**Background**

A builder of warehouse systems needs a driverless lifting vehicle for its customers' halls. It drives under a loaded stand, raises it, carries it and sets it down elsewhere. Today forklift drivers do this in aisles that people also walk in. We expect to build about 60 a year, to order. It is a middle-priced product: cost matters, but not ahead of uptime.

**Goals**

- Carry 1,500 kg. The load's centre lies within 100 mm of the middle in any direction and up to 0.8 m above the platform.
- Lift a stand at least 30 mm clear of the floor within 8 s, and hold it with the power off.
- Change its direction of travel under a stand without turning the stand.
- Drive loaded at 0.9 m/s or more, and stop within 0.7 m.
- Work an eight-hour shift, driving half the time and loaded for half of that. It charges itself between jobs, and can also be charged by hand.
- Find its way without tracks in the floor.

**Constraints**

- The stands have flat, stiff undersides 430 mm above the floor, with a code mark in the middle. Their legs leave 2.3 m clear both ways.
- The floor is dry indoor concrete, up to 8 mm out of flat over the vehicle's length. Standing level, the vehicle clears it by at least 25 mm.
- Mass at most 900 kg, for the site's service truck.
- The existing chargers touch two contacts 84 mm apart, 130 mm above the floor.
- People are detected all round, and touching one stops the vehicle. A stop control is in reach on both long sides. ISO 3691-4 applies.
- Battery, fuses and lubrication points are reached without removing the platform. A dead vehicle can be towed.

**Design reasoning**

**What the brief loads onto the wheels**

The mass budget is 700 kg. The pieces add up to about 800 kg, an estimate still to be weighed. I calculate with it. Loaded, that is 2,300 kg or 22.6 kN.

**1. Turn the vehicle under the load**

If the load turned with the vehicle, the stand's legs would sweep the aisle. So the platform sits on a turntable, and two fixed drive wheels spin the body on the spot. The corners, with their bumper, lie 866 + 148 = 1,014 mm from the middle. They sweep a 2.03 m circle inside the stand's 2.3 m. The body is 1,696 x 1,316 x 411 mm, which leaves 19 mm under a stand.

**2. Keep grip on an uneven floor**

- Six wheels fixed to a stiff frame would let a hollow unload the drive wheels.
- Sprung drive wheels need one setting for every load. Each brakes with 4 N m x 40 / 0.125 m = 1,280 N, which at a friction of 0.5 takes 2.6 kN of wheel load. Two such springs would take 5.1 of the empty vehicle's 7.8 kN off its castors.
- I choose two rockers, each joining a drive wheel to a front castor, so grip rises with payload. The pivot lies midway, 330 mm from each, so on a flat floor all six wheels carry 383 kg.

A rocker swings 1.75 degrees before it meets rubber: 330 x tan 1.75° = 10 mm of wheel travel. Steel stops follow at 2.1 degrees. The arm is 19 mm S355 plate, on a hardened 25 mm pin in dry bushes, held at both ends.

Two pivots and two rear castors still make four supports. If the floor's twist lifts one rear castor and the load stands off to one side, one rocker carries 58 % of the total, or 13.1 kN. Its drive wheel then bears 670 kg, against a rating of 1,300.

**3. Wheel drives that carry no weight in their gears**

Rolling at 2 % and accelerating at 0.5 m/s² take 2,300 x (0.2 + 0.5) = 1,600 N, or 100 N m a wheel. A 3.8 N m servo on a 40:1 reducer gives 152 N m before losses, about 135 after them. At 3,050 rpm the 250 mm wheel runs at 1.0 m/s. The hub turns on two taper roller bearings on a hollow stub axle. A splined shaft through it brings only torque.

**4. Lift straight up in 100 mm of height**

A scissor lift with 700 mm arms would lie at about 8.5 degrees here. Raising 19 kN (the load, about 280 kg of moving parts and a tenth for friction) would take 19 / tan 8.5° = 127 kN of push. Hydraulic cylinders would need levelling and holding valves. Four Tr32 x 6 screws push directly. Their lead angle of 3.8 degrees is below the friction angle of about 6, so they hold the load without brake or belt.

- Torque for all four: 19,000 N x 14.5 mm x tan 9.8° = 48 N m. A 3.2 N m servo on a 30:1 gearbox gives 96 N m before losses.
- Speed: 3,000 rpm / 30 x 6 mm = 10 mm/s, so 60 mm takes 6 s.
- The nuts turn and the screws do not. One toothed belt joins the four nuts and the gearbox, so the corners cannot drift apart. Its pull is 48 / 0.056 = 860 N.
- Each screw pushes through a spherical washer and has side play. Four 30 mm guide shafts take the side loads.
- Rubber begins at each end of the stroke, limit switches trip 1 mm further on, and steel meets steel at 3 mm.

**5. A turntable that stays thin**

A 60 mm four-point slewing ring carries load and tilt in one bearing. Turning a 2.3 m square load takes 1,500 x 2.3² / 6 = 1,320 kg m² x 0.2 rad/s² = 265 N m, about 300 with friction. Through 132/18 teeth and 50:1 that is 0.8 N m at a 3.2 N m servo. The top plate is 19 mm aluminium on an adapter disc 730 mm across and 32 mm thick. A skirt covers the teeth. The 290 mm opening lets a camera read the stand's code, and no cable enters the plate.

**6. A body that opens from its sides and end**

The shell is two halves that slide off sideways under the platform. The lidars stand on frame posts, so they keep their aim. The 46 kg battery slides out through the charging end. The fuse box, five grease nipples and two towing lugs lie behind the same hatch. Two more nipples, for the slewing ring, are reached through the plate's opening.

**7. Stops, power and cables**

Two 270 degree lidars on opposite corners look out through the gap under the plate. Two safety edges go round the body, and each long side has a stop button. A 48 V, 100 Ah battery feeds four servo drives, and a converter feeds the 24 V controls. The charging plates stay dead until the vehicle has docked. Cables lie on a shelf along each rail and cross on two bridges. Slack loops go to the rockers and the carriage.

**Making 60 a year**

No piece repays a mould or a hard press tool at this volume; the rubber stop rings are cut with a cheap steel-rule die.

- Frame, rockers, carriage: S355 plate, laser-cut with its screw holes, then welded. The seats on rockers and carriage are cut after welding.
- Lift beds: 16 mm plate, each faced and bored in one set-up and never welded, so heat cannot move the seats.
- Axles, hubs, housings, spindles: turned C45.
- Pinion: 42CrMo4, hobbed and hardened, with a ground bore.
- Shell, deck, cover: 1.9 mm DC01, laser-cut, rolled or folded.
- Top plate and adapter: 6061, machined on a router.
- Bumper carriers and edge rails: stock sections, bent and drilled.
- Bought: servos, reducers, gearboxes, wheels, castors, bearings, screws with nuts, guides, belt, slewing ring, battery, electronics.

**Assembly**

1. Weld and coat the frame.
2. Fit rockers, gearmotors, hubs, wheels, castors.
3. Shim both lift beds level. Screw down the power bed and leave the motor bed loose.
4. Fit spindles, screws, guides, belt, electrics.
5. Lower the carriage. Its guides draw the loose bed into line; screw that down, its inner screws through holes in the carriage, then tension the belt.
6. Add slewing ring, pinion, adapter, lidars.
7. Slide on the shell halves. Add bumpers, deck, top plate, battery and hatch.

To take a shell half off, remove both bumpers, two M8 and twelve deck screws (and the hatch, on the charging half).

**Check against the brief**

- Payload 1,500 kg: the wheels carry it on a flat floor. A rear castor bears at most about 650 kg of its 800 in a hard stop in reverse. The strength of rockers, frame and carriage isn't shown; stress and fatigue must be worked out, first where the rockers' castor pads begin.
- Tipping: met on a flat floor. A hard stop forward tips the load with 1,500 kg x 1.1 m/s² x 1.27 m = 2.1 kN m; its weight, at least 230 mm behind the pivots, holds it with 3.4.
- Floor 8 mm out of flat: missed in the worst case. The rockers follow it, but if one rear castor lifts and the load sits 100 mm back, the other would bear about 920 kg. With the load to one side, a drive wheel falls to about 100 kg and can slip. Frame flexure will ease both; to be tested. The rear castors must share a beam pivoted in its middle, so each bears 460 kg; the control cables in its way must be rerouted, and tipping worked out anew.
- Lift clear: met on a flat floor, 471 - 430 = 41 mm against 30. An 8 mm hollow leaves 33, less the give of loaded tyres, carriage and plate, which must stay under 3 mm and is to be worked out. A 25 mm adapter disc would leave only 27 there, so it is 32 mm thick; the lowered platform passes 19 mm under a stand, or 11 on an 8 mm hump. A stand that bore only on the plate's corners would bow them by about 5 mm (3.7 kN on a 500 mm overhang, taken as 800 wide), hence the need for flat undersides.
- Lift time: met, 6 s plus ramps against 8 s. Holding without power: met; even without friction the load turns the nuts with only 17.5 kN x 14.5 mm x tan 3.8° = 17 N m, and the servo's brake holds 3.2 x 30 = 96.
- Turning under a stand: met, 2.03 m of 2.3.
- Speed: met, 1.0 m/s for the 0.9 asked.
- Stopping: 1² / (2 x 1) = 0.5 m on the controlled ramp, plus reaction; to be tested.
- Shift: on average about 200 W for driving and 150 W for the controls, which uses 2.8 of 4.8 kWh; to be tested.
- Charging: met, by contacts 84 mm apart and 130 mm up, and by a socket, if the chargers reach 28 mm in past the face of the safety edge; the buyer must say.
- Route finding: lidars and code cameras; to be tested.
- Floor clearance: met empty, 26.7 mm under the tips of the shell brackets' M8 screws. Loaded tyres use up part of the 1.7 mm to spare; to be tested. On the rockers' steel stops the nose comes down to about 13 mm.
- Mass: met by the estimate of 800 kg against 900, though over my own budget; the castor beam and the low lidars must still be added to it, and the whole weighed.
- ISO 3691-4: to be assessed, and detection is missed for someone lying down. The lidars scan about 300 mm up and miss low objects. The two free corners need lidars low enough to see someone lying down; their lights must make room, and how much the shell hides from them along its walls must be worked out. The edge has only 23 mm of depth, so it cannot absorb a stop from full speed. At that speed the lidars' stop field therefore reaches 0.8 m past the empty vehicle: 0.5 m for the ramp, 0.2 m for reaction, still to be tested, and 0.1 m to spare. What the lidars miss still meets the edge at full speed; how fast the vehicle may go on the edge alone must be worked out.
- People: the lidars look all round, and a touch on the edges stops the empty vehicle. Missed with a load: the stand reaches out past the edges, and its legs block part of the lidars' view. Each stand needs safety edges that stop the vehicle by safe radio, and lidar fields must reach past it; whether four lidars see behind the legs must be worked out.
- Stop controls on both sides: met for the empty vehicle. Missed under a stand, where they lie (2,300 - 1,220) / 2 = 540 mm inside its legs. The same radio must carry a stop button on each side of the stand.
- Service access: met for battery, fuses and lubrication. The drives' four fuses sit in the power block, under a lid less than 15 mm beneath the lowered platform, where a dead lift would shut them in. So they pull out of the block's front: once the battery is out, a hand reaches them through the hatch, 300 mm in and through a gap 77 mm high under the cable bridge. A new belt still needs plate and cover off.
- Towing: met only once the battery is out, which makes room for the shackles, and 24 V is fed into the release socket, so that the key beside it opens the wheel brakes.
- Cost: not costed; quotes for 60 a year are needed.
- Uptime: not shown; the life of tyres, belt, lead nuts and bearings must be worked out.

**Open points**

The model that follows doesn't have the castor beam, the low lidars, or what a loaded stand needs: safety edges, stop buttons, safe radio and lidar fields that reach past it. All of them must be made before release.

design.py (build123d, millimetres) builds the pieces and their assembly, and ends with product, the parts list, where each made piece names the folder of its shop programs. Its other words: bodies: what moves as one, the first standing still; joins: how the copies of a body hold; joints: a tree, each at 0 in the pose drawn; stops: copies that meet at the end of a range; couples: gears, screws, belts and cables; rolls: how it runs on the floor; cables: drawn only; order: each copy with the way it comes from, and how far; show: about six seconds of the product at work; along: threaded on before the wire is fixed; carries: the load of its use; yearly: how many are made in a year; spec: the ratings, loads, sizes and flows of such a product; turn: leaves its place by turning; drives: what moves each axis; tools: tool points with their payload; tolerances: datums, sizes and fits that matter, by piece. Part 1 of 5:

FILE: design.py
"""Under-ride mobile robot: differential drive on rockers, four-screw lift and turntable, for 1500 kg."""
import itertools
import math
from functools import cache

from build123d import *


# ---------------------------------------------------------------- stock thicknesses
THIN, SHEET, GUARD_T, PANEL_T, BRACKET_T, CONTACT_T = 1.52, 1.9, 2.28, 3.04, 4.76, 6.35
BASE_T, PLATE_T, WEB_T, PAD_T, BED_T, SLAB_T, ADAPTER_T = 6.35, 7.94, 9.53, 12.7, 15.88, 19.05, 31.75
CLEAR = {3: 3.4, 4: 4.5, 5: 5.5, 6: 6.6, 8: 9, 10: 11, 12: 13.5}  # clearance holes, ISO 273
PITCH = {3: 0.5, 4: 0.7, 5: 0.8, 6: 1, 8: 1.25, 10: 1.5, 12: 1.75}
COUNTERSINK = {6: 13.44, 8: 17.92, 10: 22.4}  # ISO 10642
LEAD_IN = 0.5
EDGE_BREAK = 0.3  # on the cut edges that a hand meets
CLAMP_WASHER = (8.4, 23, 4)  # DIN 6340 for M8: thick enough to span a slot or a wide hole
SIDES = (1, -1)  # left, right; +x is the charging end


def circle_of(count, d, first=0):
    return [(d / 2 * math.cos(a), d / 2 * math.sin(a)) for a in (math.radians(first + 360 * k / count) for k in range(count))]


def corners_of(x, y, about=(0, 0)):
    return [(about[0] + i * x, about[1] + j * y) for i, j in ((1, 1), (-1, 1), (-1, -1), (1, -1))]


# ---------------------------------------------------------------- body
LENGTH, WIDTH, HEIGHT, CORNER_R = 1600, 1220, 411.35, 100
END, SIDE = LENGTH / 2, WIDTH / 2
GROUND_GAP = 30
BASE_TOP = GROUND_GAP + BASE_T
DECK_TOP = 285
SHELL_TOP = DECK_TOP - SHEET
SEAM_Y, SEAM_GAP, SEAM_STRIP, SEAM_STRIP_Z = 432, 0.5, (26, 207), 68  # the shell parts here, over a backing strip, and each half slides off sideways
COVER_L, COVER_W = 1360, 1000
COVER_TOP, COVER_HOLE = 376, 750
LID_SPOTS, LID, LID_OPENING, LID_HOLES = [(s * 535, 0) for s in SIDES], (255, 700), (215, 660), [(s * 119, k * 300) for s in SIDES for k in (-1, 0, 1)]
DECK_PITCH, DECK_EDGE = 202, 13
SIDE_RIM_HOLES, END_RIM_HOLES = [k * DECK_PITCH for k in range(-3, 4)], [k * DECK_PITCH for k in range(-2, 3)]
DECK_HOLES = [(x, s * (SIDE - DECK_EDGE)) for s in SIDES for x in SIDE_RIM_HOLES] + [(s * (END - DECK_EDGE), y) for s in SIDES for y in END_RIM_HOLES]
RIM_W = 24
SHELL_SCREW_X, SHELL_SCREW_Z = 425, 104
BRACKET_W, BRACKET_FOOT, BRACKET_HOLE = 90, 55, 15  # a shell bracket shifts 3.5 each way to meet the shell
BRACKET_SCREW = (45, 33)  # beside the shell's screw, where no switch stands over it
LIGHT_Z, LIGHT_H, LIGHT_REACH = 204, 36, 152
DIFFUSER_T, DIFFUSER_LAP, LIGHT_BAR_T = 3, 12, 8
PANEL_Z, PANEL_H = 223, 58
STOP_X, STOP_W, STOP_DEEP, STOP_PITCH = -467, 142, 28, 46
BUTTON_X, BUTTON_W, BUTTON_DEEP, BUTTON_PITCH = -244, 188, 14, 36
FAR_STOP_X, FAR_STOP_W = 513, 70  # second stop button
# On the far side: place, thread and collar of the manual charging socket, the brake release switch and its 24 V socket
CHARGE_SOCKET, RELEASE_SWITCH, RELEASE_SOCKET = (595, 30, 40), (420, 22, 30), (345, 16, 22)
HATCH_Z, HATCH_OPENING, HATCH, HATCH_HOLES = 169, (800, 198), (850, 207), [(s * 413, v) for s in SIDES for v in (-80, -10, 80)]  # at the charging end
SCREEN_Z, SCREEN_POCKET_W, SCREEN_POCKET_H, SCREEN_DEEP_LOW, SCREEN_DEEP_HIGH = 173, 210, 156, 13, 41
SCREEN_LEAN = math.atan2(SCREEN_DEEP_HIGH - SCREEN_DEEP_LOW, SCREEN_POCKET_H)
BEZEL, GLASS = (202, 148, 6), (176, 102, 1)
SCREEN_CASE, STRAP_HOLES = (182, 128, 22), [(-60, 0), (60, 0)]
GASKET_T, GASKET_GAP = 3, 2  # foam, squeezed by a third
SPEAKER_Z, SPEAKER_SIZE, SPEAKER_T = 190, 80, 14
SPEAKER_HOLES = [(-30, 0), (30, 0)]
AERIAL_Y, AERIAL_Z, AERIAL_D, AERIAL_T = 150, 207, 46, 13
LIDAR_X, LIDAR_Y, LIDAR_TOP, LIDAR_D, LIDAR_BASE, LIDAR_WINDOW = 717, 537, 335, 46, 52, 60
LIDAR_FOOT, LIDAR_HOLES = 258, corners_of(19, 19)
LIDAR_POST_R, LIDAR_POST_W, LIDAR_POST_HOLES, LIDAR_POST_TAP = 73, 44, [(-13, 0), (13, 0)], 14  # from the centre of the shell's corner
LIDAR_POST_H = LIDAR_FOOT - BRACKET_T - BASE_TOP
LIDAR_SHELF_INSET, DECK_REST_SPOT, DECK_REST_H = 10, (-690, -578), 25
TUBE, TUBE_WALL, TUBE_R, BUMPER_OUT, BUMPER_Z, BUMPER_GAP = 25.4, 1.6, 3, 48, 52, 4
BUMPER_SCREWS_X, BUMPER_SCREWS_Y, BUMPER_LEAD_Y = (60, 340, 620), (-390, 0, 390), 350
BUMPER_STOPS_X, BUMPER_STOPS_Y, SHELL_PLAY, GROMMET_HOLE = (-200, 200), (-270, -100, 100, 270), 5, 9
SLEEVE_D, SLEEVE_L = 12, TUBE - TUBE_WALL  # a sleeve round each bumper screw keeps the tube from being crushed
EDGE_RAIL_W, EDGE_RAIL_H, EDGE_RAIL_FLOOR, EDGE_RAIL_WALL, EDGE_RAIL_MOUTH = 22, 8, 2, 1.5, 14.4  # the C-rail under the safety edge's lips
EDGE_CHANNEL, EDGE_BARB, EDGE_CAP = 10, 1.5, 3
CHARGE_Z, CHARGE_Y, INSULATOR, CONTACT = 130, 42, (210, 100, 12), (70, 60)
INSULATOR_HOLES, CONTACT_HOLES = corners_of(93, 38), [(-22, 0), (22, 0)]
POST_D, POST_L = 14, 16  # the current passes from plate to post to lug, not through a screw
LUG_HOLE, LUG_B, LUG_T, LUG_L, LUG_TUBE, LUG_INNER, LUG_BARREL = 6.4, 12, 2, 30, 7.5, 5.5, 11  # ring terminal 16 mm2, M6

# ---------------------------------------------------------------- top plate and turntable
OPENING, INNER_PCD, OUTER_PCD, PLATE_CBORE = 290, 340, 630, (20, 13)
PLATE_HOLES = circle_of(12, INNER_PCD) + circle_of(12, OUTER_PCD)
CORNER_HOLES, CORNER_HOLE_D = corners_of(700, 512), 22
PLATE_Z = HEIGHT - SLAB_T
ADAPTER_D, ADAPTER_Z = 730, PLATE_Z - ADAPTER_T
RING_H, RING_BORE, RING_RACE, RING_OD, RING_STEP = 60, 330, 432, 510, 10
RING_FIXED_HOLES, RING_TURNING_HOLES = circle_of(12, 376, 15), circle_of(12, 474, 15)
MODULE, RING_TEETH, PINION_TEETH, BACKLASH, PINION_W = 4, 132, 18, 0.2, 40
PINION_X = MODULE * (RING_TEETH + PINION_TEETH) / 2
RING_PILOT, SPOT_FACE = 2, 0.5  # depth of the recesses that centre the slewing ring, and of a faced seat
RING_Z = ADAPTER_Z + RING_PILOT - RING_H
RING_CBORE, DOWEL_ANGLE, DOWEL_D, DOWEL_IN, DOWEL_OUT = (26, 16.85), 15, 10, 16, 8
DOWELS = circle_of(2, OUTER_PCD, DOWEL_ANGLE)
DOWEL_DEEP, DOWEL_SLOT, DOWEL_LEAD = DOWEL_OUT + 2, (13, DOWEL_D + 0.04), 1  # one dowel places the plate, the other only clocks it, in a radial slot
CARRIAGE_TOP = RING_Z + RING_PILOT
CARRIAGE_Z = CARRIAGE_TOP - SLAB_T
SEAT_Z = CARRIAGE_Z + SPOT_FACE  # the carriage's seats for screws, guides and gearbox
CARRIAGE_L, CARRIAGE_W, CARRIAGE_CLAMPS = 790, 600, corners_of(270, 270)
RIB_H, RIB_X, RIB_Y, RIB_FOOT_X = 80, 375, 177, 250  # depth and inner faces of the frame under the carriage
SKIRT_H, SKIRT_GAP, SKIRT_SCREW_Z, SKIRT_ANGLES = 76.35, 2, 13, [30 + 60 * k for k in range(6)]
HOME_SPOT, CAMERA_PLATE_HOLES, CAMERA_LEAD = (-340, 0), circle_of(3, 320, 60), (-38, 76)

# ---------------------------------------------------------------- lift
# Tr32 x 6 has a lead angle of 3.8 degrees and locks itself, so the load stays up without belt or brake.
STROKE, LEAD, SCREW_D = 60, 6, 32
SWITCH_TRAVEL, OVERTRAVEL = 1, 3  # beyond each end of the stroke, where the rubber begins: to the limit switch, and to steel on steel
SCREW_X, SCREW_Y, GUIDE_X, GUIDE_Y, GUIDE_D = 348, 260, 335, 140, 30
SCREW_SPOTS, GUIDE_SPOTS = corners_of(SCREW_X, SCREW_Y), corners_of(GUIDE_X, GUIDE_Y)
SCREW_L, SPIGOT_D, SPIGOT_FLATS, GUIDE_SPIGOT, GUIDE_NOSE = 185, 20, 16, 24, 2.5
SPIGOT_PLAY, SPIGOT_LIFT = 1, 0.2  # a screw slides and rocks on its spherical seat, and so only pushes
BALL_SEAT_D, BALL_SEAT_H = 36, 10  # DIN 6319 C and D for M20
CAP_CBORE, SCREW_FACE, GUIDE_FACE = (46, 6), 40, 58
CAP_Z = CARRIAGE_TOP - CAP_CBORE[1]
SPIGOT_L, GUIDE_SPIGOT_L = CAP_Z - SEAT_Z + SPIGOT_LIFT, CAP_Z - SEAT_Z - 1
STOP_RING_D, STOP_RING_BORE, STOP_RING_T = 56, GUIDE_D - 0.5, 10  # it grips the shaft
BUSH_H, BUSH_D, BUSH_FLANGE, BUSH_SQUARE, BUSH_HOLES = 95, 45, 84, 66, circle_of(4, 70, 45)
BED_SEAT = SEAT_Z - STOP_RING_T - BUSH_H  # the beds' seats for housings and bushes
BED_TOP = BED_SEAT + SPOT_FACE
BED_Z = BED_TOP - BED_T
GUIDE_FOOT = BED_Z - STROKE - STOP_RING_T
HOUSING_D, HOUSING_FLANGE, HOUSING_HOLES = 115, 14, circle_of(4, 132, 45)
SPINDLE_BEARING, SPINDLE_BEARINGS_Z, SPINDLE_TOP = (60, 95, 18), (-4, -36), 40  # 7012 AC
NUT_D, NUT_L, NUT_FLANGE, WIPER_D, WIPER_T = 50, 70, 12, 40, 3
NUT_HOLES = [circle_of(8, 65)[k] for k in (0, 1, 3, 4, 5, 7)]
BELT_PITCH, BELT_TEETH, BELT_W, BELT_LAND, BELT_BACK = 8, 358, 30, 0.69, 1.55  # HTD 8M
PULLEY_TEETH, PULLEY_W, PULLEY_RIM, PULLEY_RIM_D = 44, BELT_W + 4, 2, 118
GROOVE_R, GROOVE_SINK, GROOVE_FLARE, GROOVE_TIP_R = 2.6, 0.85, 6, 0.85  # ISO 13050 H8M
PULLEY_R = PULLEY_TEETH * BELT_PITCH / (2 * math.pi)
PULLEY_TIP = PULLEY_R - BELT_LAND
BELT_Z = BED_SEAT + SPINDLE_TOP + PULLEY_RIM + PULLEY_W / 2
IDLER_D = 120  # what a steel-cord 8M belt asks of a roller on its back
IDLER_R = IDLER_D / 2 + BELT_BACK
IDLER_X, LIFT_MOTOR = -(SCREW_X + PULLEY_R + IDLER_R), (-458, -64)


def belt_runs(idler_y):
    """The belt's pitch line, anticlockwise: a straight run, then the radius and the turn round the next wheel."""
    to_motor, to_nut = Vector(LIFT_MOTOR) - Vector(IDLER_X, idler_y), Vector(SCREW_SPOTS[2]) - Vector(LIFT_MOTOR)
    across = math.sqrt(to_motor.length ** 2 - (PULLEY_R + IDLER_R) ** 2)
    back = math.degrees(math.atan2(PULLEY_R + IDLER_R, across) - math.atan2(to_motor.X, -to_motor.Y))
    slant = math.degrees(math.atan2(to_nut.X, -to_nut.Y))
    return [(2 * SCREW_Y, PULLEY_R, 90), (2 * SCREW_X, PULLEY_R, 90), (SCREW_Y - idler_y, IDLER_R, -back), (across, PULLEY_R, back + slant),
            (to_nut.length, PULLEY_R, 90 - slant), (2 * SCREW_X, PULLEY_R, 90)]


def belt_length(runs):
    return sum(run + r * math.radians(abs(turn)) for run, r, turn in runs)


def taut_idler(near=60, far=120):
    """The idler's place along y at which the belt is taut."""
    while far - near > 1e-8:
        mid = (near + far) / 2
        near, far = (mid, far) if belt_length(belt_runs(mid)) > BELT_TEETH * BELT_PITCH else (near, mid)
    return near


IDLER_Y = taut_idler()
BELT_RUNS = belt_runs(IDLER_Y)
SLIDE, SLIDE_MID, SLIDE_HOLES = (76, 124), 38, [(-18, 80), (18, 80)]
JACK_BLOCK, JACK_HOLES, JACK_GAP, JACK_Z, JACK_L = (18, 60), [(0, -19), (0, 19)], 6, 7, 35  # its screw is threaded to the head
JACK_X = IDLER_X - SLIDE[0] / 2 - JACK_GAP - JACK_BLOCK[0] / 2
POST_H = BELT_Z - PULLEY_W / 2 - PULLEY_RIM - 1 - BED_TOP - PAD_T
# Helical-hypoid gearbox of size 063, from its output axis: half length, reach to either side, width over its faces, and the input's flange and offset
GEARBOX_HALF, GEARBOX_SIDES, GEARBOX_W, GEARBOX_INPUT, GEARBOX_OFFSET = 72, (-72, 102), 103, 145, 64
GEARBOX_BOSS, GEARBOX_STEP, GEARBOX_HOLES, GEARBOX_FACE, NOSE_D, NOSE_L = 110, 3, circle_of(4, 95, 45), 116, 80, 3.5
OUTPUT_D, SHOULDER_D, LIFT_SHAFT, TURN_SHAFT = 25, 32, (38, 90), (23, 62.5)  # each shaft's shoulder and end
PINION_TOP = TURN_SHAFT[0] + PINION_W  # proud of the shaft, so that its washer clamps it
LIFT_RATIO, TURN_RATIO, WHEEL_RATIO = 30, 50, 40
LIMIT_X, LIMIT_Y, LIMIT_HOLES = 420, -105, [(38, -14), (38, 14)]
# Face, offset across and height of each limit switch: the carriage's edge comes down before the first, and its end rib rises clear of the second.
LIMITS = [(CARRIAGE_L / 2, 16, CARRIAGE_Z - SWITCH_TRAVEL), (RIB_X + BED_T, -16, CARRIAGE_Z - RIB_H + STROKE + SWITCH_TRAVEL)]
SENSOR_L, SENSOR_GAP = 68, 2  # M12 x 1, set to half its range

# ---------------------------------------------------------------- running gear and frame
WHEEL_D, WHEEL_W, TRACK = 250, 70, 1000
AXLE_Z = WHEEL_D / 2
ARM_OUT = 445  # outer face of a rocker
ARM_Y = ARM_OUT - SLAB_T / 2
WHEEL_MID = TRACK / 2 - ARM_OUT
HUB_BEARING, HUB_BEARINGS_Z, HUB_D, HUB_FLANGE_TOP, HUB_END, WHEEL_WEB = (50, 80, 20), (26, 52), 120, 47, 88, 16  # 32010
AXLE_PILOT, STUB_FLANGE, SHAFT_FLANGE, REDUCER_L = 80, 12, 8, 135
SPLINE, SPLINE_PLAY = (23, 28, 6), (0.3, 0.4, 0.2)  # ISO 14, 6 x 23 x 28; the play takes up 0.1 of offset between reducer and hub
REDUCER_HOLES, STUB_HOLES, WHEEL_HOLES, SHAFT_HOLES = circle_of(4, 100, 45), circle_of(4, 130), circle_of(6, 146), circle_of(6, 100, 30)
# Servos: frame, pilot, bolt circle, screw, shaft length, and lengths of winding, brake and encoder
WHEEL_SERVO, AXIS_SERVO, SERVO_SHAFT, SERVO_FLANGE = (110, 95, 130, 8, 40, 120, 45, 35), (80, 70, 90, 6, 35, 115, 35, 30), 19, 12
CASTOR_X, CASTOR_Y, CASTOR_H, CASTOR_D, TRAIL, CASTOR_WELL = 660, 455, 160, 125, 50, 259
PIVOT_X = CASTOR_X / 2  # all six wheels bear the same load
PIN_D, PIVOT_BUSH_D, PIVOT_BUSH_L, BOSS_D, BOSS_L, COLLAR, THRUST_T = 25, 28, 20, 56, 88, 1.5, 2
BOSS_FLANGE_D, BOSS_FLANGE_T, BOSS_HOLES = 94, 10, circle_of(6, 76)
SWING, BUFFER_ARM, BUFFER_D, BUFFER_H = 1.75, 110, 30, 20  # the wheel moves 10 each way before the rubber
ARM_BELLY = BASE_TOP + BUFFER_H + (BUFFER_ARM + BUFFER_D / 2) * math.tan(math.radians(SWING))
HARD_SWING, STOP_ARM = 2.1, 155  # here the rocker lies on steel, and the frame stands on the front castors with its nose 13 clear
ROCKER_STOP_H = ARM_BELLY - BASE_TOP - (STOP_ARM + SLAB_T / 2) * math.tan(math.radians(HARD_SWING))
CASTOR_GUARD_D, CASTOR_GUARD_H, CASTOR_GUARD_GAP = CASTOR_WELL - 2 * GUARD_T, 96, 1  # it springs open in its well, 8 clear of the wheels
WHEEL_GUARD, WHEEL_GUARD_Y, WHEEL_GUARD_HOLES = (276, 94, 230, 20), 496, corners_of(149, 30)  # span, width, height, foot
CASTOR_SPOTS = [(i * CASTOR_X, s * CASTOR_Y) for i in (1, -1) for s in SIDES]
CASTOR_HOLES, CASTOR_PLATE_T = corners_of(40, 52.5), 8
PAD_TOP = CASTOR_H + PAD_T
RAIL_Y, RAIL_TOP, RAIL_END, WING_X = 378, 270, 545, 528
RAIL_OUT = RAIL_Y + WEB_T
BULKHEAD_IN, BULKHEAD_OUT, FLANGE_W, FLANGE_SCREW, NOTCH_W = 285, 543, 62, 40, 132  # backs of the inner and outer bulkheads
BED_IN, BED_OUT, BED_W, BED_HOLE, SHIM_T = 222, 545, 744, 13, 2  # a bed is shimmed level and shifts 2.5 each way to meet the guides
POWER_BED_R, MOTOR_BED_R = 8, 25  # corners; the motor bed's clear the rear castor pads and their welds as it shifts
BULKHEAD_TOP = BED_Z - SHIM_T
BED_KEY_HOLE = 22  # in the carriage, over each inner bed screw
BED_HOLES, BED_CLAMPS = [(x - FLANGE_SCREW, s * SCREW_Y) for x in (BULKHEAD_IN, BULKHEAD_OUT) for s in SIDES], [(x, s * 355) for x in (255, 430) for s in SIDES]
LUG_Y = 2 * ARM_Y - RAIL_OUT  # 0.4 of end play on each side of a rocker
RUNNER_Y, RUNNER_TOP, RUNNER_END, TOW_Y = 215, 72, END - SHEET - SHELL_PLAY, 315
PIN_L, PIN_FOOT, KEEPER_SLOT, KEEPER_DEEP = 130, RAIL_Y - 3, 5.6, 4
KEEPER_HOLES = [(-18, 22), (18, 22)]
PIN_SLOT_Z = LUG_Y + WEB_T - PIN_FOOT - 0.3

# ---------------------------------------------------------------- electrics, all of it
MOUNT_D, MOUNT_H, MOUNT_TAP, STUD_L = 20, 20, 6, 8
TRAY_TOP = BASE_TOP + MOUNT_H + BRACKET_T
CONTROL_X, CONTROL_TRAY, CONTROL_MOUNTS = -664, (640, 226), corners_of(307, 80)
DRIVE_TRAY_X, DRIVE_TRAY_Y, DRIVE_TRAY, DRIVE_MOUNTS, DRIVE_X = -335, 478, (356, 160), corners_of(166, 25), 85
RAIL_WINDOW, RAIL_WINDOW_Z, CABLE_WINDOW_X = (100, 100, 20), 123, -160
DRIVE_BOX, CONVERTER_BOX, SAFETY_BOX, CONTROLLER_BOX, ROUTER_BOX = (110, 120, 50), (160, 90, 40), (170, 90, 70), (170, 130, 60), (140, 70, 35)
CONVERTER_Y, BOARD_Y, SAFETY_Y, CONTROLLER_Y, ROUTER_Y = 245, 130, 15, -115, -245
DRIVE_PLUGS = {"supply": (0, -38), "motor": (26, -38), "encoder": (-26, -38),
               **{name: (22 * k - 44, 38) for k, name in enumerate(("bus in", "bus out", "safety", "logic", "release"))}}
CONVERTER_PLUGS = {"plus": (60, 20), "minus": (60, -20), "24 V": (-60, 0)}
SAFETY_PLUGS = {name: (70 - 20 * (k % 8), 30 - 30 * (k // 8)) for k, name in enumerate((
    "K1", "K2", "precharge", "release", "drive 1", "drive 2", "supply", "edge", "charge", "far stop", "far lidar", "reset", "mode", "stop", "lidar", "far edge",
    "drive 3", "drive 4", "controller"))}
CONTROLLER_PLUGS = {name: (70 - 20 * (k % 7), 48 - 96 * (k // 7)) for k, name in enumerate((
    "K3", "left bus", "home", "rack camera", "board", "supply", "safety", "right bus", "battery", "low limit", "high limit", "floor camera", "buttons", "router"))}
ROUTER_PLUGS = {name: (55 - 22 * k, 0) for k, name in enumerate(("lidar", "far lidar", "screen", "supply", "controller", "aerials"))}
PLUG_H, EAR, EAR_T = 12, 12, 3
BOARD, BOARD_HOLES, SPACER_H = (150, 90, 1.6), corners_of(70, 40) + [(0, 40), (0, -40)], 10
BOARD_PLUGS = {**{f"J{n}": (-58 + 17 * k, 28) for k, n in enumerate((1, 2, 3, 4, 11, 12))}, **{f"J{k + 5}": (-52 + 26 * k, -28) for k in range(5)}, "J10": (52, 28)}
POWER_X, CONTACTOR_Y, RELAY_Y, BLOCK_Y, CHOPPER_Y = 460, (205, 140, 315), 85, 0, -250
SOCKET_CONTACTOR = (500, 530)  # on the base plate, under the charging socket
CONTACTOR_HOLES, FUSE_HOLES, BLOCK_HOLES = [(-34, 0), (34, 0)], [(-56, 0), (56, 0)], [(-42, 0), (42, 0)]
RESISTOR_SPOT, RESISTOR, RESISTOR_HOLES = (523, 120), (40, 85, 20), [(0, -50), (0, 50)]
CONTACTOR_PLUGS, CONTACTOR_H = {"in": (13, 0), "out": (-13, 0), "coil": (-10, 19)}, 58
RELAY_BOX, RELAY_PLUGS = (56, 44, 36), {"in": (-19, 0), "out": (0, 0), "coil": (19, 0)}
CHOPPER_BOX, CHOPPER_PLUGS = (150, 56, 45), {"bus": (60, 0)}
FUSE_SHELF, FUSE_SHELF_X, FUSE_SHELF_HOLES, FUSE_X, FUSE_Y, FUSE_BOX = (248, 60), 636, [(528, 327), (528, 357)], 690, 342, (96, 50, 40)
FUSE_STUDS, FUSE_STUD_Z = {"battery": (51, 0), "main": (-51, -16), "charge": (-51, 0), "control": (-51, 16)}, 24
BLOCK_STUDS, BLOCK_H = {"plus": (-20, 45), "minus": (20, -45), "chopper": (-20, -45), "return": (20, 45), **{f"drive {k + 1}": spot for k, spot in enumerate(((20, 15), (-10, 15), (20, -15), (-10, -15)))}}, 45
BATTERY_X, BATTERY, BATTERY_FOOT, PEG_Z = 661, (216, 610, 190), 24, 19
BATTERY_HOLES = [(BATTERY[0] / 2 + 13, s * RUNNER_Y) for s in SIDES]
BATTERY_PLUGS, BATTERY_PLUG_Y = {"plus": (1, 140), "minus": (-1, 140), "bus": (-1, 105)}, 270  # side and height, on its front
CAMERA, CAMERA_HOLES, STAND_H, STAND_HOLES = (50, 34), [(0, -16), (0, 16)], 115, [(-84, 0), (84, 0)]
BRIDGES_X, BRIDGE_W, BRIDGE_LIP = (520, -578), 60, 13
SADDLE, SADDLE_HOLES = (70, 24, 45, 18), [(0, -44), (0, 44)]  # span, width, height, foot
FLOOR_SADDLE, CARRIAGE_SADDLE = (-165, 300), (-70, 76)
SHELF_L, SHELF_W, SHELF_Z, SHELF_HOLES_X, SHELF_SCREW_Z = 1090, 76, 269, (-490, -170, 170, 490), 252

# ---------------------------------------------------------------- greasing, all of it
# Five nipples behind the hatch feed the four lead nuts, through their screws, and the open gear. Two more, in the plate's opening, feed the slewing ring.
GREASE_TAP, GREASE_TUBE, FITTING_L = 8, 4, 16
GREASE_BLOCK, GREASE_BLOCK_X, GREASE_BLOCK_HOLES, GREASE_BLOCK_TAP = (60, 48), 744, [(0, -22), (0, 22)], 10
GREASE_PORTS = [(-20, -20), (-10, -38), (0, -20), (10, -38), (20, -20)]
GREASE_Y, GREASE_PITCH, GREASE_NOTCH = 344, 5, (34, 20)  # the lines lie side by side on the base plate, and pass under the bulkheads
GREASE_OUTLET = 82  # down a lead screw from its seat; it stays inside the nut over the whole stroke
RING_NIPPLES, RING_NIPPLE_Z, RING_NIPPLE_R = (90, 270), 30, RING_BORE / 2 + 1
NOZZLE_ANGLE, NOZZLE_R, NOZZLE_Z, NOZZLE_HOLES = 28, MODULE * (RING_TEETH / 2 + 2), 26, [(24, -15), (24, 15)]

UP, DOWN, X, Y = Vector(0, 0, 1), Vector(0, 0, -1), Vector(1, 0, 0), Vector(0, 1, 0)
FOOT = (Align.CENTER, Align.CENTER, Align.MIN)
CUT = Mode.SUBTRACT


# ================================================================ features that many pieces share
def frame_at(origin, z=UP, x=None):
    return Location(Plane(origin=origin, x_dir=x, z_dir=z))


def disc(d, z0, z1, spots=((0, 0),), mode=Mode.ADD):
    with Locations(*[(x, y, z0) for x, y in spots]):
        Cylinder(d / 2, z1 - z0, align=FOOT, mode=mode)


def drill(d, z0, z1, spots=((0, 0),)):
    disc(d, z0, z1, spots, CUT)


def block(l, w, z0, z1, spots=((0, 0),), mode=Mode.ADD):
    with Locations(*[(x, y, z0) for x, y in spots]):
        Box(l, w, z1 - z0, align=FOOT, mode=mode)


def rod(d, length, origin, way, mode=Mode.ADD):
    with Locations(frame_at(origin, way)):
        Cylinder(d / 2, length, align=FOOT, mode=mode)


def blind_tap(d, depth, origin, way):
    """A tapped hole, with the tap drill three pitches deeper."""
    rod(d, depth, origin, way, CUT)
    rod(tap_drill(d), depth + 3 * PITCH[d], origin, way, CUT)


def blind_ream(d, depth, origin, way):
    """A reamed hole that ends in the drill's point."""
    r = round(d) / 2 - 0.1
    rod(d, depth, origin, way, CUT)
    rod(2 * r, depth + 0.5, origin, way, CUT)
    with Locations(frame_at(Vector(origin) + way * (depth + 0.5), way)):
        Cone(r, 0, 0.6 * r, align=FOOT, mode=CUT)


def tap_drill(d, pitch=None):
    return round(d - (pitch or PITCH[d]) + 0.01, 1)


def holes(d, spots=((0, 0),)):
    with Locations(*spots):
        Circle(d / 2, mode=CUT)


def windows(l, w, r, spots=((0, 0),)):
    with Locations(*spots):
        RectangleRounded(l, w, r, mode=CUT)


def open_rims(face):
    """A face's outline and its openings, without the holes that screws and nuts cover."""
    return [wire for wire in face.wires() if wire.length > math.pi * max(CLEAR.values())]


def break_rims(*faces):
    chamfer([edge for face in faces for wire in open_rims(face) for edge in wire.edges()], EDGE_BREAK)


def contour(steps, inside=False):
    """(radius, z) along turned steps (d, z0, z1), with a lead-in on every outer corner."""
    out, c = [], LEAD_IN if inside else -LEAD_IN
    for k, (d, z0, z1) in enumerate(steps):
        proud = [not 0 <= n < len(steps) or (steps[n][0] - d) * c > 2 * c * c for n in (k - 1, k + 1)]
        out += [(d / 2 + c, z0), (d / 2, z0 + LEAD_IN)] if proud[0] else [(d / 2, z0)]
        out += [(d / 2, z1 - LEAD_IN), (d / 2 + c, z1)] if proud[1] else [(d / 2, z1)]
    return out


def lathe_section(outside, inside=()):
    bore = contour(inside, True) if inside else [(0, outside[0][1]), (0, outside[-1][2])]
    with BuildSketch(Plane.XZ, mode=Mode.PRIVATE) as section:
        Polygon(*contour(outside), *bore[::-1], align=None)
    return section.sketch


def bent_section(path, t, r, plane=Plane.XY):
    """The section of a strip t thick along its middle line, with bends of inner radius r."""
    path = [Vector(p) for p in path]
    ways = [(b - a).normalized() for a, b in zip(path, path[1:])]
    joints = list(zip(ways[:1] + ways, ways + ways[-1:]))
    left, right = ([p + UP.cross(a + b) * (s * t / 2 / (1 + a.dot(b))) for p, (a, b) in zip(path, joints)] for s in SIDES)
    with BuildSketch(plane, mode=Mode.PRIVATE) as section:
        Polygon(*right, *left[::-1], align=None)
        for (a, b), *pair in list(zip(joints, left, right))[1:-1]:
            for point, radius in zip(pair, (r, r + t) if a.cross(b).Z > 0 else (r + t, r)):
                fillet(section.vertices().sort_by_distance(point)[0], radius)
    return section.sketch


def hat_section(span, height, foot, t, plane):
    x, z = span / 2, height - t / 2
    return bent_section([(-x - foot, t / 2), (-x, t / 2), (-x, z), (x, z), (x, t / 2), (x + foot, t / 2)], t, t, plane)


def spline_section(minor, major, width):
    with BuildSketch(mode=Mode.PRIVATE) as section:
        with PolarLocations(0, 3, angular_range=180):
            Rectangle(major + 2, width)
        Circle(major / 2, mode=Mode.INTERSECT)
        Circle(minor / 2)
    return section.sketch


def pulley_section(first):
    """Round-bottomed grooves with flanks that open outward and rounded tips; the first lies at the angle first."""
    flank = X.rotate(Axis.Z, GROOVE_FLARE)
    root = UP.cross(flank) * GROOVE_R
    mouth = root + flank * 4
    with BuildSketch(mode=Mode.PRIVATE) as section:
        Circle(PULLEY_TIP)
        with PolarLocations(PULLEY_TIP - GROOVE_SINK, PULLEY_TEETH, first):
            Polygon((root.X, -root.Y), (mouth.X, -mouth.Y), mouth, root, align=None, mode=CUT)
            Circle(GROOVE_R, mode=CUT)
        tips = [v for v in section.vertices() if math.hypot(v.X, v.Y) > PULLEY_TIP - 0.01 and abs(v.Y) > 0.01]
        fillet(tips, GROOVE_TIP_R)
    return section.sketch


def gear_section(teeth, first):
    """Involute teeth of 20 degrees; the first points at the angle first."""
    pitch, alpha = MODULE * teeth / 2, math.radians(20)
    base, tip, root = pitch * math.cos(alpha), pitch + MODULE, pitch - 1.25 * MODULE
    start = max(base, root)

    def point(r, mid, side):
        a = math.acos(min(base / r, 1))
        turn = mid + side * ((math.pi * MODULE / 2 - BACKLASH) / (2 * pitch) + math.tan(alpha) - alpha - math.tan(a) + a)
        return r * math.cos(turn), r * math.sin(turn)

    edges, step = [], 2 * math.pi / teeth
    for mid in (math.radians(first) + k * step for k in range(teeth)):
        edges += [Edge.make_three_point_arc(*[point(r, mid, side) for r in (start, pitch, tip)]) for side in SIDES]
        edges += [Edge.make_line(point(root, mid, side), point(start, mid, side)) for side in SIDES if start > root]
        edges += [Edge.make_line(point(tip, mid, -1), point(tip, mid, 1)), Edge.make_line(point(root, mid, 1), point(root, mid + step, -1))]
    return Face(Wire.combine(edges)[0])


def folded_box(w, h, low, high, lap=0):
    """An open box of sheet, w x h inside at its mouth, with walls low and high deep at -y and +y. Its floor lies under z = 0."""
    t, lean = SHEET, math.atan2(high - low, h)
    half, out, rise = h / 2 / math.cos(lean), Vector(-math.sin(lean), math.cos(lean)), Vector(math.cos(lean), math.sin(lean))
    knees = [Vector(s * (half + t / 2 / math.cos(lean)), 0) - out * (t / 2 / math.cos(lean)) for s in (-1, 1)]
    rims = [Vector(s * half, 0) + out * deep for s, deep in ((-1, low), (1, high))]
    flat = [s * (half - t * math.tan(math.pi / 4 + s * lean / 2)) for s in (-1, 1)]
    with BuildPart() as box:
        extrude(bent_section([rims[0] - rise * (t / 2), *knees, rims[1] + rise * (t / 2)], t, t, Plane.YZ), amount=w / 2 - t, both=True)
        knee = [(-w / 2 - t / 2, t + 1), (-w / 2 - t / 2, -t / 2), (w / 2 + t / 2, -t / 2), (w / 2 + t / 2, t + 1)]
        extrude(bent_section(knee, t, t, Plane.XZ.offset(-flat[1])), amount=flat[1] - flat[0], dir=-Y)
        with BuildSketch(*[Plane.YZ.offset(x) for x in (w / 2, -w / 2 - t)]):  # side walls, 0.2 short of the others
            feet = [Vector(s * half, 0) + out * (t / math.cos(lean)) - Vector(s * 0.2, 0) for s in (-1, 1)]
            Polygon(*feet, rims[1] - rise * 0.2, rims[0] + rise * 0.2, align=None)
        extrude(amount=t)
        for s, rim, end in zip((-1, 1), rims, flat):  # ears of the other two close the corners
            foot = Vector(end, t) + rise * (s * t)
            with BuildSketch(Plane.YZ):
                Polygon(*[foot, foot + rise * (s * t), rim + rise * (s * t), rim][::s], align=None)
            extrude(amount=w / 2 + lap, both=True)
    return box.part


# ================================================================ frame: laser-cut plates, MIG welded
CONTROL_AT = Location((CONTROL_X, 0, TRAY_TOP), 90)
DRIVE_TRAYS_AT = [Location((DRIVE_TRAY_X, s * DRIVE_TRAY_Y, TRAY_TOP), 90 - 90 * s) for s in SIDES]
MOUNT_SPOTS = [tuple((at * Pos(*p)).position)[:2] for at, spots in [(CONTROL_AT, CONTROL_MOUNTS)] + [(at, DRIVE_MOUNTS) for at in DRIVE_TRAYS_AT] for p in spots]
BUFFER_SPOTS = [(PIVOT_X + i * BUFFER_ARM, s * ARM_Y) for s in SIDES for i in (-1, 1)]
BRACKETS_AT = [Location((x, y, BASE_TOP), 180 * (y > 0)) for x, y in corners_of(SHELL_SCREW_X, SIDE - SHEET)]
BRACKET_SPOTS = [tuple((at * Pos(*BRACKET_SCREW)).position)[:2] for at in BRACKETS_AT]
SOCKET_CONTACTOR_SPOTS = [(SOCKET_CONTACTOR[0] + u, SOCKET_CONTACTOR[1] + v) for u, v in CONTACTOR_HOLES]
WHEEL_GUARD_SPOTS = [(x, s * WHEEL_GUARD_Y + y) for s in SIDES for x, y in WHEEL_GUARD_HOLES]
SADDLE_SPOTS = [(FLOOR_SADDLE[0] + v, FLOOR_SADDLE[1] + u) for u, v in SADDLE_HOLES]
BRIDGE_SPOTS = [(x, s * (RAIL_Y + WEB_T / 2)) for x in BRIDGES_X for s in SIDES]
BRIDGE_TAP, BATTERY_TAP, GUIDE_REACH_D = 11, 15, 80


def base_blank():
    with BuildPart() as plate:
        with BuildSketch():
            RectangleRounded(LENGTH, WIDTH, CORNER_R)
            windows(216, 400, 50, [(0, s * SIDE) for s in SIDES])  # wheel bays, open to the side
            holes(CASTOR_WELL, CASTOR_SPOTS)
            holes(GUIDE_REACH_D, GUIDE_SPOTS)  # reach to the guides' stops
            holes(110)  # the floor camera's view
            holes(8, BUFFER_SPOTS + BRACKET_SPOTS)
            holes(6, MOUNT_SPOTS + STAND_HOLES)
            holes(5, WHEEL_GUARD_SPOTS + SADDLE_SPOTS + SOCKET_CONTACTOR_SPOTS)
        extrude(amount=BASE_T)
    return plate.part


@cache
def make_base_plate():
    with BuildPart() as plate:
        add(base_blank())
        break_rims(plate.faces().sort_by().first)
    return plate.part


@cache
def make_rail():
    horn, shoulder = -CASTOR_X - 66, BRIDGES_X[1] - BRIDGE_W / 2
    with BuildPart() as rail:
        with BuildSketch():
            Polygon((-BULKHEAD_OUT, BASE_TOP), (RAIL_END, BASE_TOP), (RAIL_END, RAIL_TOP), (shoulder, RAIL_TOP),
                    (horn, 200), (horn, PAD_TOP), (-BULKHEAD_OUT, PAD_TOP), align=None)
            windows(150, 150, 30, [(0, AXLE_Z + 2)])  # the reducer swings in it
            windows(*RAIL_WINDOW, [(x, RAIL_WINDOW_Z) for x in (CABLE_WINDOW_X, -410, 165)])
            holes(PIN_D, [(PIVOT_X, AXLE_Z)])
            holes(5, [(x, SHELF_SCREW_Z) for x in SHELF_HOLES_X])
        extrude(amount=WEB_T)
        for x in BRIDGES_X:
            blind_tap(5, BRIDGE_TAP, (x, RAIL_TOP, WEB_T / 2), -Y)
    return rail.part


def flanged_wall(notch_w, notch):
    """A wall from rail to rail with its back at x = 0. Its top is folded toward -x to carry a bed, and notched for a gearmotor."""
    t = PLATE_T
    with BuildPart() as wall:
        extrude(bent_section([(-t / 2, BASE_TOP), (-t / 2, BULKHEAD_TOP - t / 2), (-FLANGE_W, BULKHEAD_TOP - t / 2)], t, 15, Plane.XZ), amount=RAIL_Y, both=True)
        with BuildSketch(Plane.YZ):
            with Locations((0, BULKHEAD_TOP)):
                RectangleRounded(notch_w, 2 * notch, 8)
        extrude(amount=-FLANGE_W, mode=CUT)
        with BuildSketch(Plane.YZ):
            with Locations(*[(s * 160, 82) for s in SIDES]):
                RectangleRounded(110, 50, 20)
            with Locations(*[(s * GREASE_Y, BASE_TOP) for s in SIDES]):
                RectangleRounded(GREASE_NOTCH[0], 2 * GREASE_NOTCH[1], 6)
        extrude(amount=-t, mode=CUT)
        drill(8, BULKHEAD_TOP - t, BULKHEAD_TOP, [(-FLANGE_SCREW, s * SCREW_Y) for s in SIDES])
    return wall.part


@cache
def make_bulkhead():
    return flanged_wall(290, 34)


@cache
def make_cross_rib():  # the lift's servo passes through it
    return flanged_wall(NOTCH_W, GEARBOX_W / 2 + AXIS_SERVO[0] / 2 + 3)


def ear_holes(box):
    return corners_of(box[0] / 2 + EAR / 2, box[1] / 2 - 12)


POWER_SPOTS = [(POWER_X + u, y + v) for y, spots in [(y, CONTACTOR_HOLES) for y in CONTACTOR_Y] + [(BLOCK_Y, BLOCK_HOLES)] for u, v in spots]
POWER_SPOTS += [(RESISTOR_SPOT[0] + u, RESISTOR_SPOT[1] + v) for u, v in RESISTOR_HOLES]
POWER_UNIT_SPOTS = [(POWER_X + u, RELAY_Y + v) for u, v in ear_holes(RELAY_BOX)] + [(POWER_X + v, CHOPPER_Y + u) for u, v in ear_holes(CHOPPER_BOX)]
LIMIT_SPOTS = [(LIMIT_X + u, LIMIT_Y + v) for u, v in LIMIT_HOLES]
# Seats in a bed as it lies at +x: bore, faced ring, places, and the screws round it
BED_SEATS = [(HOUSING_D, 156, [(SCREW_X, s * SCREW_Y) for s in SIDES], 8, HOUSING_HOLES), (BUSH_D, BUSH_FLANGE + 6, [(GUIDE_X, s * GUIDE_Y) for s in SIDES], 6, BUSH_HOLES)]
MOTOR_BED_SEATS = BED_SEATS + [(NOSE_D, GEARBOX_FACE, [(-LIFT_MOTOR[0], -LIFT_MOTOR[1])], CLEAR[8], GEARBOX_HOLES)]
SLIDE_SPOTS, JACK_SPOTS = [(IDLER_X + u, IDLER_Y + v) for u, v in SLIDE_HOLES], [(JACK_X + u, IDLER_Y + v) for u, v in JACK_HOLES]


def bed_blank(corner, seats, taps, opening, spot):
    with BuildPart() as plate:
        with BuildSketch():
            with Locations(((BED_IN + BED_OUT) / 2, 0)):
                RectangleRounded(BED_OUT - BED_IN, BED_W, corner)
            windows(*opening, [spot])
            for d, _, spots, screw, ring in seats:
                holes(d, spots)
                holes(screw, [(x + u, y + v) for x, y in spots for u, v in ring])
            for d, spots in [(BED_HOLE, BED_HOLES), (CLEAR[6], BED_CLAMPS), *taps]:
                holes(d, spots)
        extrude(amount=BED_T)
    return plate.part


def power_bed_blank():  # notched for the turntable's gearbox
    return bed_blank(POWER_BED_R, BED_SEATS, [(4, POWER_UNIT_SPOTS), (5, POWER_SPOTS), (6, LIMIT_SPOTS + FUSE_SHELF_HOLES)], (2 * (PINION_X - BED_IN) + NOTCH_W, NOTCH_W, 12), (BED_IN, 0))


def motor_bed_blank():  # the lift's gearbox hangs under it
    return bed_blank(MOTOR_BED_R, MOTOR_BED_SEATS, [(8, [(-x, -y) for x, y in SLIDE_SPOTS + JACK_SPOTS])], (120, 160, 30), (315, 0))


def faced_bed(blank, seats):
    with BuildPart() as bed:
        add(blank)
        for _, face, spots, *_ in seats:
            drill(face, BED_T - SPOT_FACE, BED_T, spots)
    return bed.part


@cache
def make_power_bed():  # screwed in once the frame is welded and coated
    return faced_bed(power_bed_blank(), BED_SEATS)


@cache
def make_motor_bed():
    return faced_bed(motor_bed_blank(), MOTOR_BED_SEATS)


@cache
def make_wing():
    with BuildPart() as plate:
        with BuildSketch():
            Polygon((0, BASE_TOP), (60, BASE_TOP), (160, 145), (160, 185), (0, 215), align=None)
        extrude(amount=WEB_T)
    return plate.part


@cache
def make_castor_pad():
    with BuildPart() as pad:
        with BuildSketch():
            for reach, width in ((CASTOR_X - BULKHEAD_OUT, 170), (CASTOR_X - WING_X, 2 * (CASTOR_Y - RAIL_OUT))):  # to the rail, and on to the wing
                with Locations(((reach - 66) / 2, 0)):
                    Rectangle(reach + 66, width)
            holes(10, CASTOR_HOLES)
        extrude(amount=PAD_T)
    return pad.part


@cache
def make_pivot_lug():
    with BuildPart() as lug:
        with BuildSketch() as outline:
            Polygon((-80, BASE_TOP - AXLE_Z), (80, BASE_TOP - AXLE_Z), (36, 40), (-36, 40), align=None)
            fillet(outline.vertices().group_by(Axis.Y)[-1], 12)
            holes(PIN_D)
            holes(6, KEEPER_HOLES)
        extrude(amount=WEB_T)
    return lug.part


@cache
def make_pivot_saddle():  # ties a lug to its rail under the rocker
    with BuildPart() as saddle:
        block(140, LUG_Y - RAIL_OUT, 0, SLAB_T)
    return saddle.part


@cache
def make_rocker_stop():  # stands against the rail and reaches under the rocker
    with BuildPart() as stop:
        with BuildSketch():
            Polygon((0, 0), (66, 0), (66, ROCKER_STOP_H), (32, ROCKER_STOP_H), (10, 55), (0, 55), align=None)
        extrude(amount=SLAB_T)
    return stop.part


@cache
def make_castor_guard():  # keeps what a castor throws up in its well
    with BuildPart() as guard:
        with BuildSketch(Plane.XZ):
            with Locations((CASTOR_GUARD_D / 2 + GUARD_T / 2, CASTOR_GUARD_H / 2)):
                Rectangle(GUARD_T, CASTOR_GUARD_H)
        revolve(axis=Axis.Z, revolution_arc=360 - math.degrees(2 * CASTOR_GUARD_GAP / CASTOR_GUARD_D))
    return guard.part


@cache
def make_wheel_guard():
    span, width, height, foot = WHEEL_GUARD
    with BuildPart() as guard:
        extrude(hat_section(span, height, foot, THIN, Plane.XZ), amount=width / 2, both=True)
        drill(CLEAR[5], 0, THIN, WHEEL_GUARD_HOLES)
    return guard.part

@cache
def make_battery_runner():  # the battery slides in on two of these, over the bumper, until the pegs are in its back
    back, z = BATTERY_X - BATTERY[0] / 2, RUNNER_TOP + PEG_Z
    with BuildPart() as runner:
        with BuildSketch():
            Polygon((BULKHEAD_OUT, BASE_TOP), (RUNNER_END, BASE_TOP), (RUNNER_END, RUNNER_TOP - 10), (RUNNER_END - 3, RUNNER_TOP), (back, RUNNER_TOP),
                    (back, z - 7), (back + 8, z - 7), (back + 12, z - 4), (back + 12, z + 7), (BULKHEAD_OUT, z + 7), align=None)
        extrude(amount=BED_T)
        blind_tap(8, BATTERY_TAP, (BATTERY_X + BATTERY_HOLES[0][0], RUNNER_TOP, BED_T / 2), -Y)
    return runner.part


@cache
def make_tow_lug():  # behind the hatch; it also guides the battery
    eye = (RUNNER_END - 20, 105)
    with BuildPart() as lug:
        with BuildSketch() as outline:
            Polygon((BULKHEAD_OUT, BASE_TOP), (RUNNER_END, BASE_TOP), (RUNNER_END, eye[1] + 20), (eye[0] - 30, eye[1] + 20), (eye[0] - 90, 80), (BULKHEAD_OUT, 80), align=None)
            fillet(outline.vertices().group_by(Axis.Y)[-1], 18)
            holes(20, [eye])
        extrude(amount=WEB_T)
    return lug.part


@cache
def make_shell_bracket():  # pushed out against the shell once that is on, then screwed down
    t, z = BASE_T, SHELL_SCREW_Z - BASE_TOP
    with BuildPart() as bracket:
        extrude(bent_section([(t / 2, z + 18), (t / 2, t / 2), (BRACKET_FOOT, t / 2)], t, 9, Plane.YZ.offset((BRACKET_SCREW[0] - BRACKET_W) / 2)), amount=BRACKET_W, dir=X)
        drill(BRACKET_HOLE, 0, t, [BRACKET_SCREW])
        rod(8, t, (0, 0, z), Y, CUT)
    return bracket.part


@cache
def make_bumper_stop():  # behind the shell; it leads a knock on the bumper into the frame
    with BuildPart() as stop:
        with BuildSketch():
            Polygon((0, 0), (28, 0), (28, 4), (8, 28), (0, 28), align=None)
        extrude(amount=WEB_T)
    return stop.part


@cache
def make_lidar_post():  # a lidar stands on the frame, and keeps its aim when the shell comes off
    with BuildPart() as post:
        with BuildSketch():
            Rectangle(LIDAR_POST_W, LIDAR_POST_H, align=(Align.CENTER, Align.MIN))
        extrude(amount=WEB_T)
        for u, _ in LIDAR_POST_HOLES:
            blind_tap(5, LIDAR_POST_TAP, (u, LIDAR_POST_H, WEB_T / 2), -Y)
    return post.part


@cache
def make_base_plug():  # keeps the floor's dust from the guides and screws; its bead snaps over the plate
    r = GUIDE_REACH_D / 2
    with BuildPart() as plug:
        with BuildSketch(Plane.XZ):
            Polygon((0, -2), (r + 3, -2), (r + 3, 0), (r - 0.1, 0), (r - 0.1, BASE_T), (r + 0.6, BASE_T), (r - 0.5, BASE_T + 4), (r - 1.4, BASE_T + 4), (r - 1.4, 0), (0, 0), align=None)
        revolve(axis=Axis.Z)
    return plug.part


@cache
def make_edge_liner():
    l, w, r = RAIL_WINDOW
    with BuildPart() as liner:
        with BuildSketch():
            RectangleRounded(l + 6, w + 6, r + 3)
        extrude(amount=1.5)
        with BuildSketch():
            RectangleRounded(l, w, r)
        extrude(amount=-WEB_T)
        with BuildSketch():
            RectangleRounded(l - 3, w - 3, r - 1.5)
        extrude(amount=WEB_T, both=True, mode=CUT)
    return liner.part


# ================================================================ rockers and wheel ends
TOOLING_HOLES = [(-68, AXLE_Z - 28), (-68, AXLE_Z + 28), (110, AXLE_Z), (450, AXLE_Z)]
ARM_CREST, ARM_TIP_TOP, ARM_NECK_R = (CASTOR_X - 60, 250), 225, 25  # the nose is deepest where its pad begins, since the trailing castor bends and twists it


@cache
def make_rocker_arm():
    with BuildPart() as arm:
        with BuildSketch() as outline:
            knee, nose = PIVOT_X + STOP_ARM + 20, CASTOR_X + 55
            neck = (knee + 55, PAD_TOP)
            Polygon((0, ARM_BELLY), (knee, ARM_BELLY), (knee + 20, 145), neck, (nose, PAD_TOP), (nose, ARM_TIP_TOP), ARM_CREST, (0, AXLE_Z + 70), align=None)
            fillet(outline.vertices().sort_by_distance(neck)[0], ARM_NECK_R)
            windows(120, 70, 30, [(195, AXLE_Z + 5)])
            with Locations((0, AXLE_Z)):
                Circle(82)
                holes(AXLE_PILOT)
                holes(CLEAR[10], REDUCER_HOLES)
                holes(12, STUB_HOLES)
            with Locations((PIVOT_X, AXLE_Z)):
                holes(BOSS_D)  # H7, bored with the axle's seat, so that both axes are parallel
                holes(8, BOSS_HOLES)
            holes(CLEAR[6], TOOLING_HOLES)
        extrude(amount=SLAB_T)
    return arm.part


@cache
def make_rocker_pad():
    with BuildPart() as pad:
        with BuildSketch():
            RectangleRounded(124, 146, 12)
            holes(10, CASTOR_HOLES)
        extrude(amount=PAD_T)
    return pad.part


# Turned pieces: outside and inside steps, as (diameter, from z, to z).
BOSS_SHOULDER, BOSS_FACE = SLAB_T / 2, SLAB_T / 2 + BOSS_FLANGE_T
ROCKER_BOSS = [(BOSS_D - 0.03, -BOSS_L / 2, BOSS_SHOULDER), (BOSS_FLANGE_D, BOSS_SHOULDER, BOSS_FACE), (BOSS_D - 6, BOSS_FACE, BOSS_L / 2)], [(PIVOT_BUSH_D, -BOSS_L / 2, BOSS_L / 2)]
PIVOT_PIN = [(PIN_D - 0.04, 0, PIN_L)], []
STUB_THREAD = (HUB_BEARINGS_Z[1] + HUB_BEARING[2] + 2, HUB_END - 4)  # M50 x 1.5
STUB_AXLE = ([(AXLE_PILOT - 0.03, -8, 0), (158, 0, STUB_FLANGE), (60, STUB_FLANGE, HUB_BEARINGS_Z[0]), (HUB_BEARING[0], HUB_BEARINGS_Z[0], STUB_THREAD[0] - 4),
              (47.5, STUB_THREAD[0] - 4, STUB_THREAD[0]), (HUB_BEARING[0], *STUB_THREAD)], [(40, -8, STUB_THREAD[1])])
CUP_SEAT = HUB_BEARING[1] - 0.06  # tight, since the cups turn under the load
WHEEL_HUB = ([(104, 15, HUB_FLANGE_TOP - 12), (170, HUB_FLANGE_TOP - 12, HUB_FLANGE_TOP), (HUB_D - 0.06, HUB_FLANGE_TOP, HUB_END)],
             [(CUP_SEAT, 15, HUB_BEARINGS_Z[0] + HUB_BEARING[2]), (73, HUB_BEARINGS_Z[0] + HUB_BEARING[2], HUB_BEARINGS_Z[1]), (CUP_SEAT, HUB_BEARINGS_Z[1], HUB_END)])
SOCKET_END, SOCKET = 40, [size + play for size, play in zip(SPLINE, SPLINE_PLAY)]
DRIVE_SHAFT = ([(38, -10, HUB_END - 3), (CUP_SEAT - 0.06, HUB_END - 3, HUB_END), (HUB_D - 2, HUB_END, HUB_END + SHAFT_FLANGE)],
               [(SOCKET[0], -10, SOCKET_END), (32, SOCKET_END, HUB_END + SHAFT_FLANGE)])
HUB_SPACER = [(59, 0, HUB_BEARINGS_Z[1] - HUB_BEARINGS_Z[0] - HUB_BEARING[2])], [(HUB_BEARING[0] + 0.2, 0, HUB_BEARINGS_Z[1] - HUB_BEARINGS_Z[0] - HUB_BEARING[2])]
TAP_DEEP = 15


@cache
def make_rocker_boss():  # its spigot and flange square the pivot to the arm
    with BuildPart() as boss:
        revolve(lathe_section(*ROCKER_BOSS), Axis.Z)
        drill(CLEAR[8], BOSS_SHOULDER, BOSS_FACE, BOSS_HOLES)
    return boss.part


@cache
def make_pivot_bush():  # steel strip lined with bronze and PTFE, which runs dry; drawn as pressed in
    with BuildPart() as bush:
        revolve(lathe_section([(PIVOT_BUSH_D + 0.04, -PIVOT_BUSH_L, 0), (35, 0, COLLAR)], [(PIN_D + 0.02, -PIVOT_BUSH_L, COLLAR)]), Axis.Z)
    return bush.part


@cache
def make_pivot_pin():
    with BuildPart() as pin:
        revolve(lathe_section(*PIVOT_PIN), Axis.Z)
        block(PIN_D, 2 * KEEPER_DEEP, PIN_SLOT_Z, PIN_SLOT_Z + KEEPER_SLOT, [(0, PIN_D / 2)], CUT)
    return pin.part


@cache
def make_keeper():
    with BuildPart() as keeper:
        with BuildSketch():
            with Locations((0, PIN_D / 2 - KEEPER_DEEP + 0.2 + 13)):
                RectangleRounded(58, 26, 3)
            holes(CLEAR[6], KEEPER_HOLES)
        extrude(amount=BRACKET_T)
    return keeper.part


@cache
def make_stub_axle():
    with BuildPart() as stub:
        revolve(lathe_section(*STUB_AXLE), Axis.Z)
        drill(CLEAR[12], 0, STUB_FLANGE, STUB_HOLES)
        drill(17.5, 0, STUB_FLANGE, REDUCER_HOLES)  # room for the heads of the reducer's screws
    return stub.part


@cache
def make_wheel_hub():
    with BuildPart() as hub:
        revolve(lathe_section(*WHEEL_HUB), Axis.Z)
        drill(10, HUB_FLANGE_TOP - 12, HUB_FLANGE_TOP, WHEEL_HOLES)
        for x, y in SHAFT_HOLES:
            blind_tap(8, TAP_DEEP, (x, y, HUB_END), DOWN)
    return hub.part


@cache
def make_hub_spacer():  # between the cones; lapped at fitting to set the bearings' play
    with BuildPart() as spacer:
        revolve(lathe_section(*HUB_SPACER), Axis.Z)
    return spacer.part


@cache
def make_drive_shaft():
    with BuildPart() as shaft:
        revolve(lathe_section(*DRIVE_SHAFT), Axis.Z)
        extrude(spline_section(*SOCKET).moved(Pos(0, 0, -10)), amount=SOCKET_END + 10, mode=CUT)
        drill(CLEAR[8], HUB_END, HUB_END + SHAFT_FLANGE, SHAFT_HOLES)
    return shaft.part


@cache
def make_drive_tyre():
    with BuildPart() as tyre:
        disc(WHEEL_D, WHEEL_MID - WHEEL_W / 2, WHEEL_MID + WHEEL_W / 2)
        fillet(tyre.edges().filter_by(GeomType.CIRCLE), 5)
        drill(WHEEL_D - 30, 0, 2 * WHEEL_MID)
    return tyre.part


@cache
def make_wheel_centre():
    z0, z1, web = WHEEL_MID - WHEEL_W / 2, WHEEL_MID + WHEEL_W / 2, HUB_FLANGE_TOP + WHEEL_WEB
    with BuildPart() as centre:
        revolve(lathe_section([(WHEEL_D - 30, z0, z1)], [(198, z0, HUB_FLANGE_TOP), (HUB_D, HUB_FLANGE_TOP, web), (198, web, z1)]), Axis.Z)
        drill(CLEAR[10], z0, z1, WHEEL_HOLES)
    return centre.part


@cache
def make_bearing_ring(size, outer):  # races and rolling elements are left out
    d, od, w = size
    with BuildPart() as ring:
        split = d + 0.6 * (od - d)
        disc(od if outer else split - 0.1, 0, w)
        drill(split if outer else d, 0, w)
        chamfer(ring.edges().filter_by(GeomType.CIRCLE), 0.8)
    return ring.part


@cache
def make_lock_nut(d):
    with BuildPart() as nut:  # DIN 981, 11 thick
        revolve(lathe_section([(d + 20, 0, 10), (d + 11, 10, 11)], [(d, 0, 11)]), Axis.Z)
        with PolarLocations(d / 2 + 10, 4):
            Box(5, 6, 22, mode=CUT)
    return nut.part


@cache
def make_hub_seal():
    with BuildPart() as seal:
        revolve(lathe_section([(HUB_BEARING[1], 0, 8)], [(66, 0, 2), (60, 2, 4), (74, 4, 8)]), Axis.Z)
    return seal.part


@cache
def make_shaft_plug():
    with BuildPart() as plug:
        revolve(lathe_section([(32.2, -10, 0), (38, 0, 2)]), Axis.Z)
        drill(28, -10, 0)
    return plug.part


@cache
def make_rubber_buffer(d, h, thread, tapped):
    with BuildPart() as buffer:
        disc(d, 0, h)
        disc(thread, -STUD_L, 0)
        if tapped:
            drill(thread, h - MOUNT_TAP, h)
    return buffer.part
